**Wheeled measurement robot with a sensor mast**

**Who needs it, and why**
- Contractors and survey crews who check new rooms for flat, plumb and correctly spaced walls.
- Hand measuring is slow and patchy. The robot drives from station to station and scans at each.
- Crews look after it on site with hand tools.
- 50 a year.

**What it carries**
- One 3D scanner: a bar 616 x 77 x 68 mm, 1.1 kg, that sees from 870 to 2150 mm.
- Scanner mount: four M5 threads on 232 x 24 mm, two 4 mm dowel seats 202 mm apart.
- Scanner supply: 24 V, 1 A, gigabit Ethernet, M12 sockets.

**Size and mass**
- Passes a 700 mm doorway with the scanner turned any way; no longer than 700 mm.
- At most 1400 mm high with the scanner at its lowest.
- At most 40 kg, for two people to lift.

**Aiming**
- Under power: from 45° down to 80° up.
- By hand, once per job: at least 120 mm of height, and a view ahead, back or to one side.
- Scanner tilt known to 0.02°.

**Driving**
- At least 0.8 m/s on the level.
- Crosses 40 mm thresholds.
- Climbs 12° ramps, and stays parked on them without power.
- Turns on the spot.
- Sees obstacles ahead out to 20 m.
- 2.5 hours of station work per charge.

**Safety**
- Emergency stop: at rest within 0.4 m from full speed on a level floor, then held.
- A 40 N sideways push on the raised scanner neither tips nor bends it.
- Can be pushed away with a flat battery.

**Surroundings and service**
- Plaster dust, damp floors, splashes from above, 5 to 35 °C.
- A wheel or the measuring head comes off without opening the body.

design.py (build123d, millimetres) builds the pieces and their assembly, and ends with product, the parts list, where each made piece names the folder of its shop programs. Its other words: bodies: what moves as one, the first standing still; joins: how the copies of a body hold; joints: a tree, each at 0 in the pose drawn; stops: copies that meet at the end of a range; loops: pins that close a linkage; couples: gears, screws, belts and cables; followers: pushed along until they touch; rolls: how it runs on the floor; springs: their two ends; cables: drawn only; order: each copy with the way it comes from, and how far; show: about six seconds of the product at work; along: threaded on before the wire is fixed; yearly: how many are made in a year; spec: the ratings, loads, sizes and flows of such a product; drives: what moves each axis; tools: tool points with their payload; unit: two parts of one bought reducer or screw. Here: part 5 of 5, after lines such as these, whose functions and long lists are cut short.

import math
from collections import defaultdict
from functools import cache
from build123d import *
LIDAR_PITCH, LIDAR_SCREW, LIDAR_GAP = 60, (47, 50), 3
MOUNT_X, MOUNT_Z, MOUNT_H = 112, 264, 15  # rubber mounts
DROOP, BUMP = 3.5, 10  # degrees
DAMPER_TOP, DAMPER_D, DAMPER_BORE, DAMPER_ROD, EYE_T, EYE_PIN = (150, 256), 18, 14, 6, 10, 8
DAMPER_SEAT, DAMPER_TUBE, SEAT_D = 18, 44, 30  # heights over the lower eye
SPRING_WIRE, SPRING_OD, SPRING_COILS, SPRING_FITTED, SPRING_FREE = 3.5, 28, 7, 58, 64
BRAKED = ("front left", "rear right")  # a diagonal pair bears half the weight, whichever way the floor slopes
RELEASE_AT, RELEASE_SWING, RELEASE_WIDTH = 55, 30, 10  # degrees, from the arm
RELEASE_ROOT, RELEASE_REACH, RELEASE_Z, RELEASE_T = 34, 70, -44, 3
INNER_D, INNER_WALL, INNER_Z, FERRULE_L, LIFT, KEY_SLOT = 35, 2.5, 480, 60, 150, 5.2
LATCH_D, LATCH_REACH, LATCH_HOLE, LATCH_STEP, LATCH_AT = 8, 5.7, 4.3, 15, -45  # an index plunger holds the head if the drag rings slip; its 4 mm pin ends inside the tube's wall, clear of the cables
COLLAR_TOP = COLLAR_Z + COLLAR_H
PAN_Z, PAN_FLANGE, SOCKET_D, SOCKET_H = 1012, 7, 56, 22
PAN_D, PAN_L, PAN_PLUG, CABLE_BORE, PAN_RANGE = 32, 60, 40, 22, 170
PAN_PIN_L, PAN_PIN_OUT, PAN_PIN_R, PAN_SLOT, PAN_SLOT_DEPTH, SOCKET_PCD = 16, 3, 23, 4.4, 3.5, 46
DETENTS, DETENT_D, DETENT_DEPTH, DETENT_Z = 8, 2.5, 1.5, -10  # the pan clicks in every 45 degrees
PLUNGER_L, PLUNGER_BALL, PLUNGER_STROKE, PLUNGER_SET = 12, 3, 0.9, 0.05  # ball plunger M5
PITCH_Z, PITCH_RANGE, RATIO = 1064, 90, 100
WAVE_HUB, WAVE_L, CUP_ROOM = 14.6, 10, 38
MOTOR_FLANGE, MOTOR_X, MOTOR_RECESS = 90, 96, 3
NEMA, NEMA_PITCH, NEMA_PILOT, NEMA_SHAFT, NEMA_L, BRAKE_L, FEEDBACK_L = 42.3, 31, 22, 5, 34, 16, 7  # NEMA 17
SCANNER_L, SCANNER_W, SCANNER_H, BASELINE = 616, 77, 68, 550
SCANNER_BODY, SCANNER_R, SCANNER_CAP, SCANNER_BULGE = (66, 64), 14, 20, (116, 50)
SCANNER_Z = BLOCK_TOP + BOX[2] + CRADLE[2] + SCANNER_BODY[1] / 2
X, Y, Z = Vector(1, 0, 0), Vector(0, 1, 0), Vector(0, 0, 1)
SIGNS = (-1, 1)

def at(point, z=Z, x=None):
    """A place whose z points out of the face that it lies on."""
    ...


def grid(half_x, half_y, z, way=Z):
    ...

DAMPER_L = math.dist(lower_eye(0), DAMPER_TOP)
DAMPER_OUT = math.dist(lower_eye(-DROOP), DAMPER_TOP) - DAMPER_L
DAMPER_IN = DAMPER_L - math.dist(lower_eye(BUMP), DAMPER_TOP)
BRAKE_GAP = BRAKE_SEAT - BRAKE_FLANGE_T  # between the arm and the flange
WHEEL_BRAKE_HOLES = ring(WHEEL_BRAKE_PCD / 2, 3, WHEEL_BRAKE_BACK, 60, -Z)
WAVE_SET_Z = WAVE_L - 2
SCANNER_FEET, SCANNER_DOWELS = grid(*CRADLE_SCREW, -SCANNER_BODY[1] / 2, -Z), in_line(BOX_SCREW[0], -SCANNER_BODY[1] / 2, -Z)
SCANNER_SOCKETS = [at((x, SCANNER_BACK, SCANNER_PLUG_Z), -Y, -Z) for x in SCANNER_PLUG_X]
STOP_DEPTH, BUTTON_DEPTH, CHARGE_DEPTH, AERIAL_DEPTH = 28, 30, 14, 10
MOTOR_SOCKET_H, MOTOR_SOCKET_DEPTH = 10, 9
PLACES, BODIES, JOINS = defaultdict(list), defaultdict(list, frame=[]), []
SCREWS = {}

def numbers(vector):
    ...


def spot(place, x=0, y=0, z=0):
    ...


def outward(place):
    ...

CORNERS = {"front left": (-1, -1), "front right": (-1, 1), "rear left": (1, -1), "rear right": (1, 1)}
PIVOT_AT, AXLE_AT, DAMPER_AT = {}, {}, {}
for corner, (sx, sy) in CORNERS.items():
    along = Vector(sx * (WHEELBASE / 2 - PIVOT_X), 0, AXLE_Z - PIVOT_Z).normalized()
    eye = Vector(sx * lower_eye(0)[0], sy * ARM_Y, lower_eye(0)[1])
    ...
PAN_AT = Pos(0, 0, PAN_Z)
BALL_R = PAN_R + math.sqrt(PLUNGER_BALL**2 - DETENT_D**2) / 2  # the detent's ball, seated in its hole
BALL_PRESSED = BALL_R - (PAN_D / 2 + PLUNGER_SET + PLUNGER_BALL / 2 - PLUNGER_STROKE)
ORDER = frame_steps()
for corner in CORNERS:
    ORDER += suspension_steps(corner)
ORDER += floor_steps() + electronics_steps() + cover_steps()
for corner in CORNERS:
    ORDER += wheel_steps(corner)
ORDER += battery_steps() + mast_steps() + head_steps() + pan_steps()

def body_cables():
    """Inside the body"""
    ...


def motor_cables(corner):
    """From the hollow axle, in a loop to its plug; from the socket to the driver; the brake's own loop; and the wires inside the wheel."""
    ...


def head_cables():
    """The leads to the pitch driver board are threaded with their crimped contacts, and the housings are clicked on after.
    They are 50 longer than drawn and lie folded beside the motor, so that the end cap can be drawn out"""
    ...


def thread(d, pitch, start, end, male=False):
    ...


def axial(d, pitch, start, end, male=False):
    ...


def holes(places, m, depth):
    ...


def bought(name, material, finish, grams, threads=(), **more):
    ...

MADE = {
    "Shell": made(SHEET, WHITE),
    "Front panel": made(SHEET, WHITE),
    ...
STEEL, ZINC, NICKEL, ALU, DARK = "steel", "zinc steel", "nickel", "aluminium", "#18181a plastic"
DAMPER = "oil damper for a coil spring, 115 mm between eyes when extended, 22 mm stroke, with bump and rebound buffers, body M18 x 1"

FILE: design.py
HUB_MOTOR = "frameless hub motor set, 24 V 200 W, 0.4 N m/A, 6.5 N m rated, 12 N m peak: wound stator 100 x 24 with 27 slots, rotor ring 112 with 30 magnets"
STEPPER = "closed-loop stepper motor NEMA 17 x 34, 24 V 1.2 A 0.28 N m, with spring brake 24 V 0.25 N m and encoder"
REDUCER = "strain wave reducer, cup set size 14, 100:1, 5 mm bore"
SCANNER = "structured-light 3D scanner 616 x 77 x 68, 550 baseline, 24 V 1 A, gigabit Ethernet"
LIDAR, LAMP = "time-of-flight lidar, 30 m, 12 V 0.25 A, Ethernet", "dome signal lamp, green LED, 24 V 1 W, 50 mm, M30 x 1.5"
STOP, ENCODER = "emergency stop button for a 16 mm hole, 30 mm mushroom, two NC contacts 5 A", "absolute hollow-shaft encoder 38 mm, 8 mm bore, 17 bit, SSI, 3.3 V"
PLUG, DATA_PLUG = "moulded cable plug M12, A-coded, 4 poles, 4 A, with coupling screw", "moulded cable plug M12, X-coded, 8 poles, Cat 6A, with coupling screw"
WHEEL_BRAKE = "spring-applied hollow disc brake, 6 N m, 24 V 15 W, 84 x 26, sealed, for a 44 square hub, with a latching hand release and its switch"
AXIAL_FAN, M12_SOCKET = "axial fan 60 x 60 x 25, 12 V, 38 m3/h", "panel socket M12, A-coded, 4 poles, 4 A, rear mount M16 x 1.5"
M12_SOCKET_THREADS = [axial(16, 1.5, 0, 10, male=True), axial(12, 1, 10, 1)]
PLUNGER = "ball plunger M5 x 12, slot, steel, 6 to 12 N"
BOUGHT = {
    "Wheel driver": bought("dual servo driver for hub motors, 24 V, 2 x 20 A, 40 A peak, battery current limit, enable input, CAN", ALU, "black paint", 450),
    "Pivot bush": bought("flanged plain bush 16 x 18 x 12, flange 24, plastic", "acetal (POM)", "dark grey plastic", 1.2),
    "Eye bush": bought("wrapped composite bush 8 x 10 x 10", STEEL, "bronze", 2),
    "Pivot washer": bought("large or penny washer M6, 25 x 1.5, zinc steel", STEEL, ZINC, 5.4),
    "Pivot bolt": bought("hex flange bolt M6 x 16, class 8.8, zinc plated, DIN 6921, with thread lock", "steel, class 8.8", ZINC, 8.2, [axial(6, 1, -2, -16, male=True)]),
    "Damper body": bought(DAMPER, ALU, "black paint", 35, [axial(DAMPER_D, 1, DAMPER_TUBE + 1, DAMPER_L - 15, male=True)]),
    "Damper rod": bought(DAMPER, STEEL, "blackened steel", 45),
    "Damper buffer": bought(DAMPER, "rubber", "black rubber", 2),
    "Rebound buffer": bought(DAMPER, "rubber", "black rubber", 0.2),
    "Spring collar": bought("spring collar M18 x 1, 30 x 6", ALU, "black paint", 7, [axial(DAMPER_D, 1, 0, 6)]),
    "Upper eye bolt": bought("shoulder screw 8 x 10, M6, ISO 7379, 12.9, with thread lock", STEEL, "blackened steel", 11, [axial(6, 1, -2.6, -11, male=True)]),
    "Lower eye bolt": bought("shoulder screw 8 x 20, M6, ISO 7379, 12.9", STEEL, "blackened steel", 15, [axial(6, 1, -2.6, -11, male=True)]),
    "Eye bolt washer": {"bought": "ISO7089 M6"},
    "Eye bolt nut": {"bought": "ISO7040 M6"},
    "Key": bought("parallel key DIN6885 A 5 x 5 x 12, steel C45", STEEL, STEEL, 2.1),
    "Circlip": bought("shaft circlip DIN 471 17 x 1, groove 16.2 x 1.1", "spring steel", "blackened steel", 0.8, flexible=True),
    "Motor stator": bought(HUB_MOTOR, "electrical steel M270-35A", "dark grey paint", 480),
    "Motor winding": bought(HUB_MOTOR, "copper", "copper", 260),
    "Motor rotor": bought(HUB_MOTOR, STEEL, STEEL, 420),
    "Wheel brake": bought(WHEEL_BRAKE, STEEL, ZINC, 650, holes(WHEEL_BRAKE_HOLES, 4, 7)),
    "Wheel brake disc": bought(WHEEL_BRAKE, ALU, "dark grey paint", 20),
    "Wheel brake lever": bought(WHEEL_BRAKE, STEEL, ZINC, 15),
    "Brake anchor spacer": bought(f"round spacer M5 x {BRAKE_GAP:g}, bore 5.3, outside 10, aluminium", ALU, ALU, 2.6),
    "Wheel encoder": bought("magnetic encoder board, 1024 lines with Hall outputs, 5 V", "FR4", "green plastic", 4),
    "Encoder ring": bought("encoder magnet ring 40 x 48 x 4", "ferrite", "dark grey plastic", 9),
    "Inner bearing inner ring": {"bought": "BEARING 6004"},
    "Inner bearing outer ring": {"bought": "BEARING 6004"},
    "Outer bearing inner ring": {"bought": "BEARING 6002"},
    "Outer bearing outer ring": {"bought": "BEARING 6002"},
    "Pitch bearing inner ring": {"bought": "BEARING 6804"},
    "Pitch bearing outer ring": {"bought": "BEARING 6804"},  # 2RS: its seals keep dust out and the reducer's grease in
    "Shaft seal": bought("rotary shaft seal 20 x 35 x 7, type A, nbr", "rubber NBR", "black rubber", 7),
    "Axle seal": bought("rubber cable seal for a 10 bore, cable 7", "rubber NBR", "black rubber", 0.6),
    "Wire sleeve": bought("nylon tube 8 x 7, cut 7.5 long", "PA6", "white plastic", 0.1),
    "Axle nut": {"bought": "ISO4032 M16x1.5 with thread lock"},
    "Support washer": bought("hardened support washer DIN 988 16 x 22 x 1.5", "spring steel", "blackened steel", 2.1),
    "Clinch nut": {"bought": "CLINCH M4"},
    "Snap bush": bought("nylon snap bush for a 20 hole in a 3 mm panel, bore 17", "PA6", DARK, 1, flexible=True),
    "Mast grommet": bought("split rubber grommet for a 22 hole in a 2 mm wall, two cables 5", "rubber", "black rubber", 2),
    "Tilt lead grommet": bought("split rubber grommet for an 11 hole, cable 3", "rubber", "black rubber", 0.4),
    "Lift buffer": bought("rubber washer 36 x 42 x 3", "rubber NBR", "black rubber", 1.6),
    "Drag ring": {"bought": "ORING 32x3.5"},
    "Hatch spacer": bought("spacer ring M4, 10 x 2, aluminium", ALU, ALU, 0.3),
    "Rubber mount": bought("rubber buffer mount 15 x 15 M4, two tapped holes", "rubber", "black rubber", 7, holes([at((0, 0, 0), -Z), at((0, 0, MOUNT_H))], 4, 5.5)),
    "Computer": bought("fanless computer, 12 V 3 A, 3 Ethernet ports, serial port", ALU, "dark grey paint", 900),
    "Router": bought("wireless router, 12 V 0.4 A", ALU, "grey paint", 130),
    "Converter 12 V": bought("DC converter 24 V to 12 V 5 A", ALU, ALU, 70),
    "Converter 24 V": bought("DC converter 24 V to steady 24 V 3 A", ALU, ALU, 70),
    "Contactor": bought("DC contactor 80 A, coil 24 V 0.1 A", "PA6", DARK, 110),
    "Fan": bought(AXIAL_FAN, "PBT-GF30", DARK, 38),
    "Fan rotor": bought(AXIAL_FAN, "PBT-GF30", DARK, 26),
    "Air filter": bought("fan filter guard 60 mm, polyamide, with a washable foam mat, holes at 50", "PA6", DARK, 11),
    "Vent nut": {"bought": "ISO4032 M4"},
    "Distribution block": bought("distribution block, 2 poles x 5 terminals, 80 A, three ways with blade fuses 5 A", "PA6", "grey plastic", 70),
    "Fuse holder": bought("fuse holder with MIDI bolt-down fuse 50 A 32 V", "PA6", DARK, 30),
    "Charge fuse": bought("fuse holder with blade fuse 7.5 A 32 V", "PA6", DARK, 15),
    "Motion board spacer": bought("nylon spacer sleeve M3, 6 x 6", "PA6", "white plastic", 0.2),
    "Pitch board spacer": bought("nylon spacer sleeve M3, 6 x 4", "PA6", "white plastic", 0.1),
    "Motor socket": bought("sealed panel socket for a hub motor, keyed, 3 poles 30 A and 7 signal poles, M16 x 1.5", "PA6", DARK, 12, [axial(16, 1.5, 0, -MOTOR_SOCKET_DEPTH, male=True)]),
    "Motor plug": bought("moulded push-fit plug for a hub motor, keyed, 3 poles 30 A and 7 signal poles, 13.5 across", "TPU", DARK, 10),
    "Stop button": bought(STOP, "PA6", "yellow plastic", 12, [axial(16, 1, 0, -9.5, male=True)]),
    "Stop button head": bought(STOP, "PA6", "#c0281e plastic", 8),
    "Power button": bought("latching push button switch for a 22 mm hole, 5 A", "stainless steel", "stainless steel", 30, [axial(22, 1, 0, -BUTTON_DEPTH, male=True)]),
    "Charge socket": bought("charging socket, 2 poles, 10 A, M16 x 1", "brass", NICKEL, 12, [axial(16, 1, 0, -CHARGE_DEPTH, male=True)]),
    "Charge cap": bought("rubber dust cap for a 16 mm socket", "rubber", "black rubber", 1.5),
    "Aerial": bought("puck aerial 2.4 and 5 GHz, stud M12 x 1", "ABS", DARK, 25, [axial(12, 1, 0, -AERIAL_DEPTH, male=True)]),
    "Panel nut M12": bought("panel nut M12 x 1", "brass", NICKEL, 2, [axial(12, 1, 0, 2.5)]),
    "Panel nut M16": bought("panel nut M16 x 1", "brass", NICKEL, 3, [axial(16, 1, 0, 3)]),
    "Panel nut M22": bought("panel nut M22 x 1", "brass", NICKEL, 4, [axial(22, 1, 0, 3)]),
    "Lidar": bought(LIDAR, ALU, "#1c1c1e paint", 150, holes(grid(LIDAR_PITCH / 2, LIDAR_PITCH / 2, 0, -Z), 3, 6)),
    "Lidar window": bought(LIDAR, "PC", "#0c0c10 plastic", 40),
    "Deck socket": bought(M12_SOCKET, "brass", NICKEL, 16, M12_SOCKET_THREADS),
    "Brake socket": bought(M12_SOCKET, "brass", NICKEL, 16, M12_SOCKET_THREADS),
    "Data socket": bought("panel socket M12, X-coded, 8 poles, Cat 6A, rear mount M16 x 1.5", "brass", NICKEL, 16, M12_SOCKET_THREADS),
    "Socket nut": bought("panel nut M16 x 1.5", "brass", NICKEL, 3, [axial(16, 1.5, 0, 3)]),
    "Plug ring": bought(PLUG, "brass", NICKEL, 8, [axial(12, 1, 0, -7, male=True)]),
    "Straight plug": bought(PLUG, "TPU", DARK, 8),
    "Angled plug": bought(PLUG, "TPU", DARK, 8),
    "Data plug ring": bought(DATA_PLUG, "brass", NICKEL, 8, [axial(12, 1, 0, -7, male=True)]),
    "Straight data plug": bought(DATA_PLUG, "TPU", DARK, 8),
    "Angled data plug": bought(DATA_PLUG, "TPU", DARK, 8),
    "Lamp base": bought(LAMP, "PC", DARK, 25, [axial(30, 1.5, 0, -14, male=True)]),
    "Lamp dome": bought(LAMP, "PC", "#2fe08a plastic", 15),
    "Lamp nut": bought("locknut M30 x 1.5, nylon", "PA6", DARK, 3, [axial(30, 1.5, 0, 5)]),
    "Battery gauge": bought("battery gauge 24 V, snap-in, 30 x 18 cut-out", "ABS", DARK, 10),
    "Battery": bought("lithium battery 24 V 17.5 Ah, with management board and thermistor, 50 A, 100 A peak", "ABS", "#27408a plastic", 3000),
    "Battery plug": bought("keyed battery plug, 2 poles 75 A and 4 signal pins", "PA6", "yellow plastic", 12),
    "Collar lever": bought("adjustable clamping lever M5 x 25, lever 45 mm, zinc", "zinc", "black paint", 36, [axial(5, 0.8, 0, -25, male=True)]),
    "Mast latch": bought("index plunger M8 x 1, 4 mm pin, 4 mm stroke, without a rest position, with thread lock", STEEL, "blackened steel", 16, [axial(LATCH_D, 1, 0, -LATCH_REACH, male=True)]),
    "Pan detent": bought(PLUNGER, "mild steel", "blackened steel", 1.4, [axial(5, 0.8, -PLUNGER_L, 0, male=True)]),
    "Pan detent ball": bought(PLUNGER, "hardened steel", "hardened steel", 0.11),
    "Pan stop pin": {"bought": f"ISO2338 4x{PAN_PIN_L}"},
    "Dowel 4x12": {"bought": "ISO2338 4x12"},
    "Dowel 4x20": {"bought": "ISO2338 4x20"},
    "Pitch stop post": bought("round spacer M5 x 12, bore 5.3, outside 8, steel", STEEL, ZINC, 2.7),
    "Pitch stop buffer": bought("rubber tube 7.5 x 11, cut 12 long", "rubber", "black rubber", 0.7),
    "Cable bush": bought("cable bush for a 10 hole, bore 8.4", "brass", NICKEL, 5),
    "Motor plate sleeve": bought("nylon tube 9.5 x 8.5, cut 5 long", "PA6", "white plastic", 0.1),
    "Encoder lead sleeve": bought("nylon tube 6 x 4, cut 12 long", "PA6", "white plastic", 0.2),
    "Flexspline": bought(REDUCER, STEEL, STEEL, 18, flexible=True),
    "Circular spline": bought(REDUCER, STEEL, STEEL, 42),
    "Wave generator": bought(REDUCER, STEEL, STEEL, 30, holes([at(way * WAVE_HUB / 2 + Z * WAVE_SET_Z, way) for way in (X, Y)], 3, 4.8)),
    "Pitch motor": bought(STEPPER, STEEL, "black paint", 210, holes(grid(NEMA_PITCH / 2, NEMA_PITCH / 2, 0, -Z), 3, 5)),
    "Pitch motor shaft": bought(STEPPER, STEEL, STEEL, 12),
    "Pitch brake": bought(STEPPER, STEEL, ZINC, 90),
    "Motor encoder": bought(STEPPER, "ABS", DARK, 10),
    "Pitch encoder": bought(ENCODER, ALU, ALU, 55),
    "Pitch encoder hub": bought(ENCODER, STEEL, STEEL, 12, holes([at((8, 0, 2.5), X)], 3, 4)),
    "Keeper screw": {"bought": "ISO7380 M4x20 with thread lock", "finish": "stainless steel"},
    "Head coupler": bought("socket M12, X-coded, Cat 6A, moulded on its cable", "TPU", DARK, 12),
    "Head coupler plug": bought("plug M12, X-coded, Cat 6A, moulded on its cable", "TPU", DARK, 12),
    "Head splitter": bought("splitter with three sockets M8, 4 poles, 4 A, moulded on its cable", "TPU", DARK, 14),
    "Head splitter plug": bought("plug M8, 4 poles, 4 A, moulded on its cable", "TPU", DARK, 4),
    "Tilt sensor": bought("two-axis tilt sensor, 0.01 degree, 24 V 30 mA, CAN", ALU, "blue paint", 70),
    "Scanner": bought(SCANNER, "carbon fibre", "#222224 plastic", 460, holes(SCANNER_FEET, 5, 10) + [thread(12, 1, p.position, spot(p, z=-8)) for p in SCANNER_SOCKETS]),
    "Scanner end cap": bought(SCANNER, ALU, "#1c1c1e paint", 60),
    "Scanner window": bought(SCANNER, "glass", "clear", 2),
    "Scanner projector": bought(SCANNER, ALU, "black paint", 150),
    "Scanner camera": bought(SCANNER, ALU, "black paint", 115),
    "Scanner processor": bought(SCANNER, ALU, ALU, 250),
    "Scanner status light": bought(SCANNER, "PC", "#58d040 plastic", 0.1),
    **{name: {"bought": f"{standard} M{m}x{length} with thread lock", "finish": "blackened steel"} for name, (standard, m, length) in SCREWS.items()},
}


def hinge(name, on, moves, point, axis, **more):
    return {"name": name, "type": "hinge", "on": on, "moves": moves, "at": numbers(point), "axis": numbers(axis), **more}


def slide(name, on, moves, point, axis, **more):
    return hinge(name, on, moves, point, axis, **more) | {"type": "slide"}


JOINTS, STOPS, LOOPS, SPRINGS, DRIVES = [], [], [], [], []
for k, (corner, (sx, sy)) in enumerate(CORNERS.items(), 1):
    arm, wheel, damper, rod = (f"{corner} {part}" for part in ("arm", "wheel", "damper", "damper rod"))
    strut = DAMPER_AT[corner]
    JOINTS += [
        hinge(arm, "frame", arm, PIVOT_AT[corner].position, -sx * Y, range=[-DROOP, BUMP], holds_by="load"),
        hinge(wheel, arm, wheel, AXLE_AT[corner].position, -Y),
        hinge(damper, "frame", damper, spot(strut, z=DAMPER_L), Y),
        slide(rod, damper, rod, strut.position, outward(strut), range=[-DAMPER_OUT, DAMPER_IN]),
    ]
    LOOPS.append({"between": [rod, arm], "at": numbers(strut.position), "axis": numbers(Y)})
    STOPS += [{"joint": arm, "at": -DROOP, "between": [f"Rebound buffer-{k}", f"Damper body-{k}"]}, {"joint": arm, "at": BUMP, "between": [f"Damper buffer-{k}", f"Damper body-{k}"]}]
    SPRINGS.append({"copy": f"Spring-{k}", "from": [rod, numbers(spot(strut, z=DAMPER_SEAT))], "to": [damper, numbers(spot(strut, z=DAMPER_SEAT + SPRING_FITTED))]})
    DRIVES.append({"joint": wheel, "by": [f"Motor stator-{k}", f"Motor rotor-{k}"], "rated": 6.5, "peak": 12, "speed": 3360, "brake": corner in BRAKED})  # rated torque to 290 rpm, 200 W above; the speed is that without load
for k, corner in enumerate(BRAKED, 1):
    release, pair = f"{corner} brake release", [f"Wheel brake lever-{k}", f"Wheel brake-{k}"]
    JOINTS.append(hinge(release, f"{corner} arm", release, spot(AXLE_AT[corner], z=RELEASE_Z), outward(AXLE_AT[corner]), range=[0, RELEASE_SWING], holds_by=pair))
    STOPS += [{"joint": release, "at": end, "between": pair} for end in (0, RELEASE_SWING)]

product = {
    "name": "Wheeled building-measurement robot with sensor mast",
    "yearly": 50,
    "pieces": {name: {"folder": name.lower().replace(" ", "_").replace("-", "_"), **piece} for name, piece in MADE.items()} | BOUGHT,
    "bodies": dict(BODIES),
    "joins": JOINS,
    "joints": JOINTS + [
        slide("lift", "frame", "mast", Z * COLLAR_TOP, Z, range=[0, LIFT], holds_by=["Mast collar-1", "Inner tube-1"]),
        hinge("pan", "mast", "head", Z * PAN_Z, Z, range=[-PAN_RANGE, PAN_RANGE], holds_by=["Head socket-1", "Head spigot-1"]),
        slide("pan detent", "mast", "detent ball", spot(PAN_AT, -BALL_R, 0, DETENT_Z), -X, range=[-BALL_PRESSED, PLUNGER_STROKE - BALL_PRESSED]),
        hinge("pitch", "head", "scanner", Z * PITCH_Z, X, range=[-PITCH_RANGE, PITCH_RANGE]),
        hinge("pitch rotor", "head", "pitch rotor", Z * PITCH_Z + X * MOTOR_X, X),
    ],
    "stops": STOPS + [
        {"joint": "lift", "at": 0, "between": ["Lift buffer-1", "Mast collar-1"]},
        {"joint": "lift", "at": LIFT, "between": ["Inner tube-1", "Set screw M5x10-1"]},
        *[{"joint": "pan", "at": s * PAN_RANGE, "between": ["Pan stop pin-1", "Head socket-1"]} for s in SIGNS],
    ],
    "followers": [{"joint": "pan detent", "between": ["Pan detent ball-1", "Head spigot-1"], "toward": -1}],
    "loops": LOOPS,
    "springs": SPRINGS,
    "couples": [{"follows": "pitch rotor", "drive": "pitch", "ratio": -RATIO, "between": ["Wave generator-1", "Flexspline-1"], "unit": True}],
    "rolls": {"along": numbers(-X), "wheels": [[f"{corner} wheel", f"Tyre-{k}"] for k, corner in enumerate(CORNERS, 1)]},
    "drives": DRIVES + [{"joint": "pitch", "by": ["Pitch motor-1", "Pitch motor shaft-1"], "rated": 5, "peak": 12, "speed": 30, "brake": True}],
    "tools": [{"on": "Scanner cradle-1", "at": [0, 0, PITCH_Z + SCANNER_Z - SCANNER_BODY[1] / 2], "payload_kg": 1.1}],
    # Rails
    #   battery 24 V, 50 A: battery plug, 6 mm2 red and black, 50 A fuse, distribution block. The most that is drawn is 42 A: 36 for the drives, 6 for the rest.
    #   charge 5 A: 10 A charge socket, 0.75 mm2 cores, 7.5 A fuse, second battery plug. The power button is a signal of some mA to the battery's management board, through the same plug.
    #   drive 24 V, 36 A: block, contactor, 4 mm2 to each wheel driver; 4 mm2 black back to the block. Each driver is set to draw 18 A at most.
    #   12 V, 5 A: block, 5 A fuse, converter, a lead each to computer, router, lidar and fan; together 3.8 A.
    #   steady 24 V, 3 A: block, 5 A fuse, converter, motion board, the stop button's second contact, deck socket, mast cable, head splitter.
    #   logic 24 V, 1.5 A: block, 5 A fuse, motion board, which has its own 3 A fuse and makes its own 3.3 V.
    # Loads and inputs (a cable that is not red has all its cores in one sheath)
    #   hub motors, 16 A rated and 30 A peak in the phases: left and right wheel driver, socket in the end panel, 7 mm cable through the axle, three phase wires.
    #   wheel encoders: the same drivers and cables, grey wire. The drivers take their orders by CAN from the motion board, and their enable by a fourth core, which its processor switches.
    #   wheel brakes, 0.63 A each: an output of the motion board each, socket in the end panel, 4 mm cable. Two more cores lead the enable through the switches of both release levers.
    #     They open once the drivers hold the wheels, and close before these let go. Closed, they hold 141 N; a 1:12 ramp asks 29 N, and 15 degrees 91 N.
    #     With both levers turned the robot is pushed freely, also with a flat battery, and cannot drive.
    #   fan 0.15 A: 12 V converter. About 15 m3/h pass both filters, and keep the bay, with 70 W in it, 10 K over the air outside.
    #   pitch motor 1.2 A, brake 0.2 A, motor encoder, pitch encoder: pitch driver board, each on its own lead; 24 V and CAN from the head splitter. The board's current limit is set to 3 N m at the pitch shaft, though the drive could give 12.
    #   scanner 1 A and tilt sensor: a lead each from the head splitter. The scanner's Ethernet has a Cat 6A cable of its own: data socket, mast, head coupler.
    #   contactor coil, lamp, gauge: outputs of the motion board. Computer: serial to the motion board; Ethernet to lidar, scanner and router; router to aerial.
    #   stop button: its first contact takes the drivers' enable away, drops the contactor and lets the wheel brakes close; its second cuts the head, whose brake then closes.
    #     A reset of the motion board does the same as the first contact. By calculation the robot stops within 0.3 m from 1 m/s; a trial on damp dust has still to show it.
    "cables": body_cables() + [run for corner in CORNERS for run in motor_cables(corner)] + head_cables(),
    "order": ORDER,
    "show": [
        {"light": True, "seconds": 0.3},
        {"move": {"roll": 500}, "seconds": 1.5},
        {"move": {"lift": LIFT, "pan": 90}, "seconds": 1.3},
        {"move": {"pitch": PITCH_RANGE}, "seconds": 1.2},
        {"move": {"pitch": -45}, "seconds": 1.4},
        {"move": {"pitch": 0, "pan": 0, "lift": 0, "roll": 0}, "seconds": 1.5},
    ],
    "spec": {"size": [SCANNER_L, None, 1228], "grams": 33200, "volts": 24, "mates": [["Motor plate-1", "NEMA 17"]]},
}
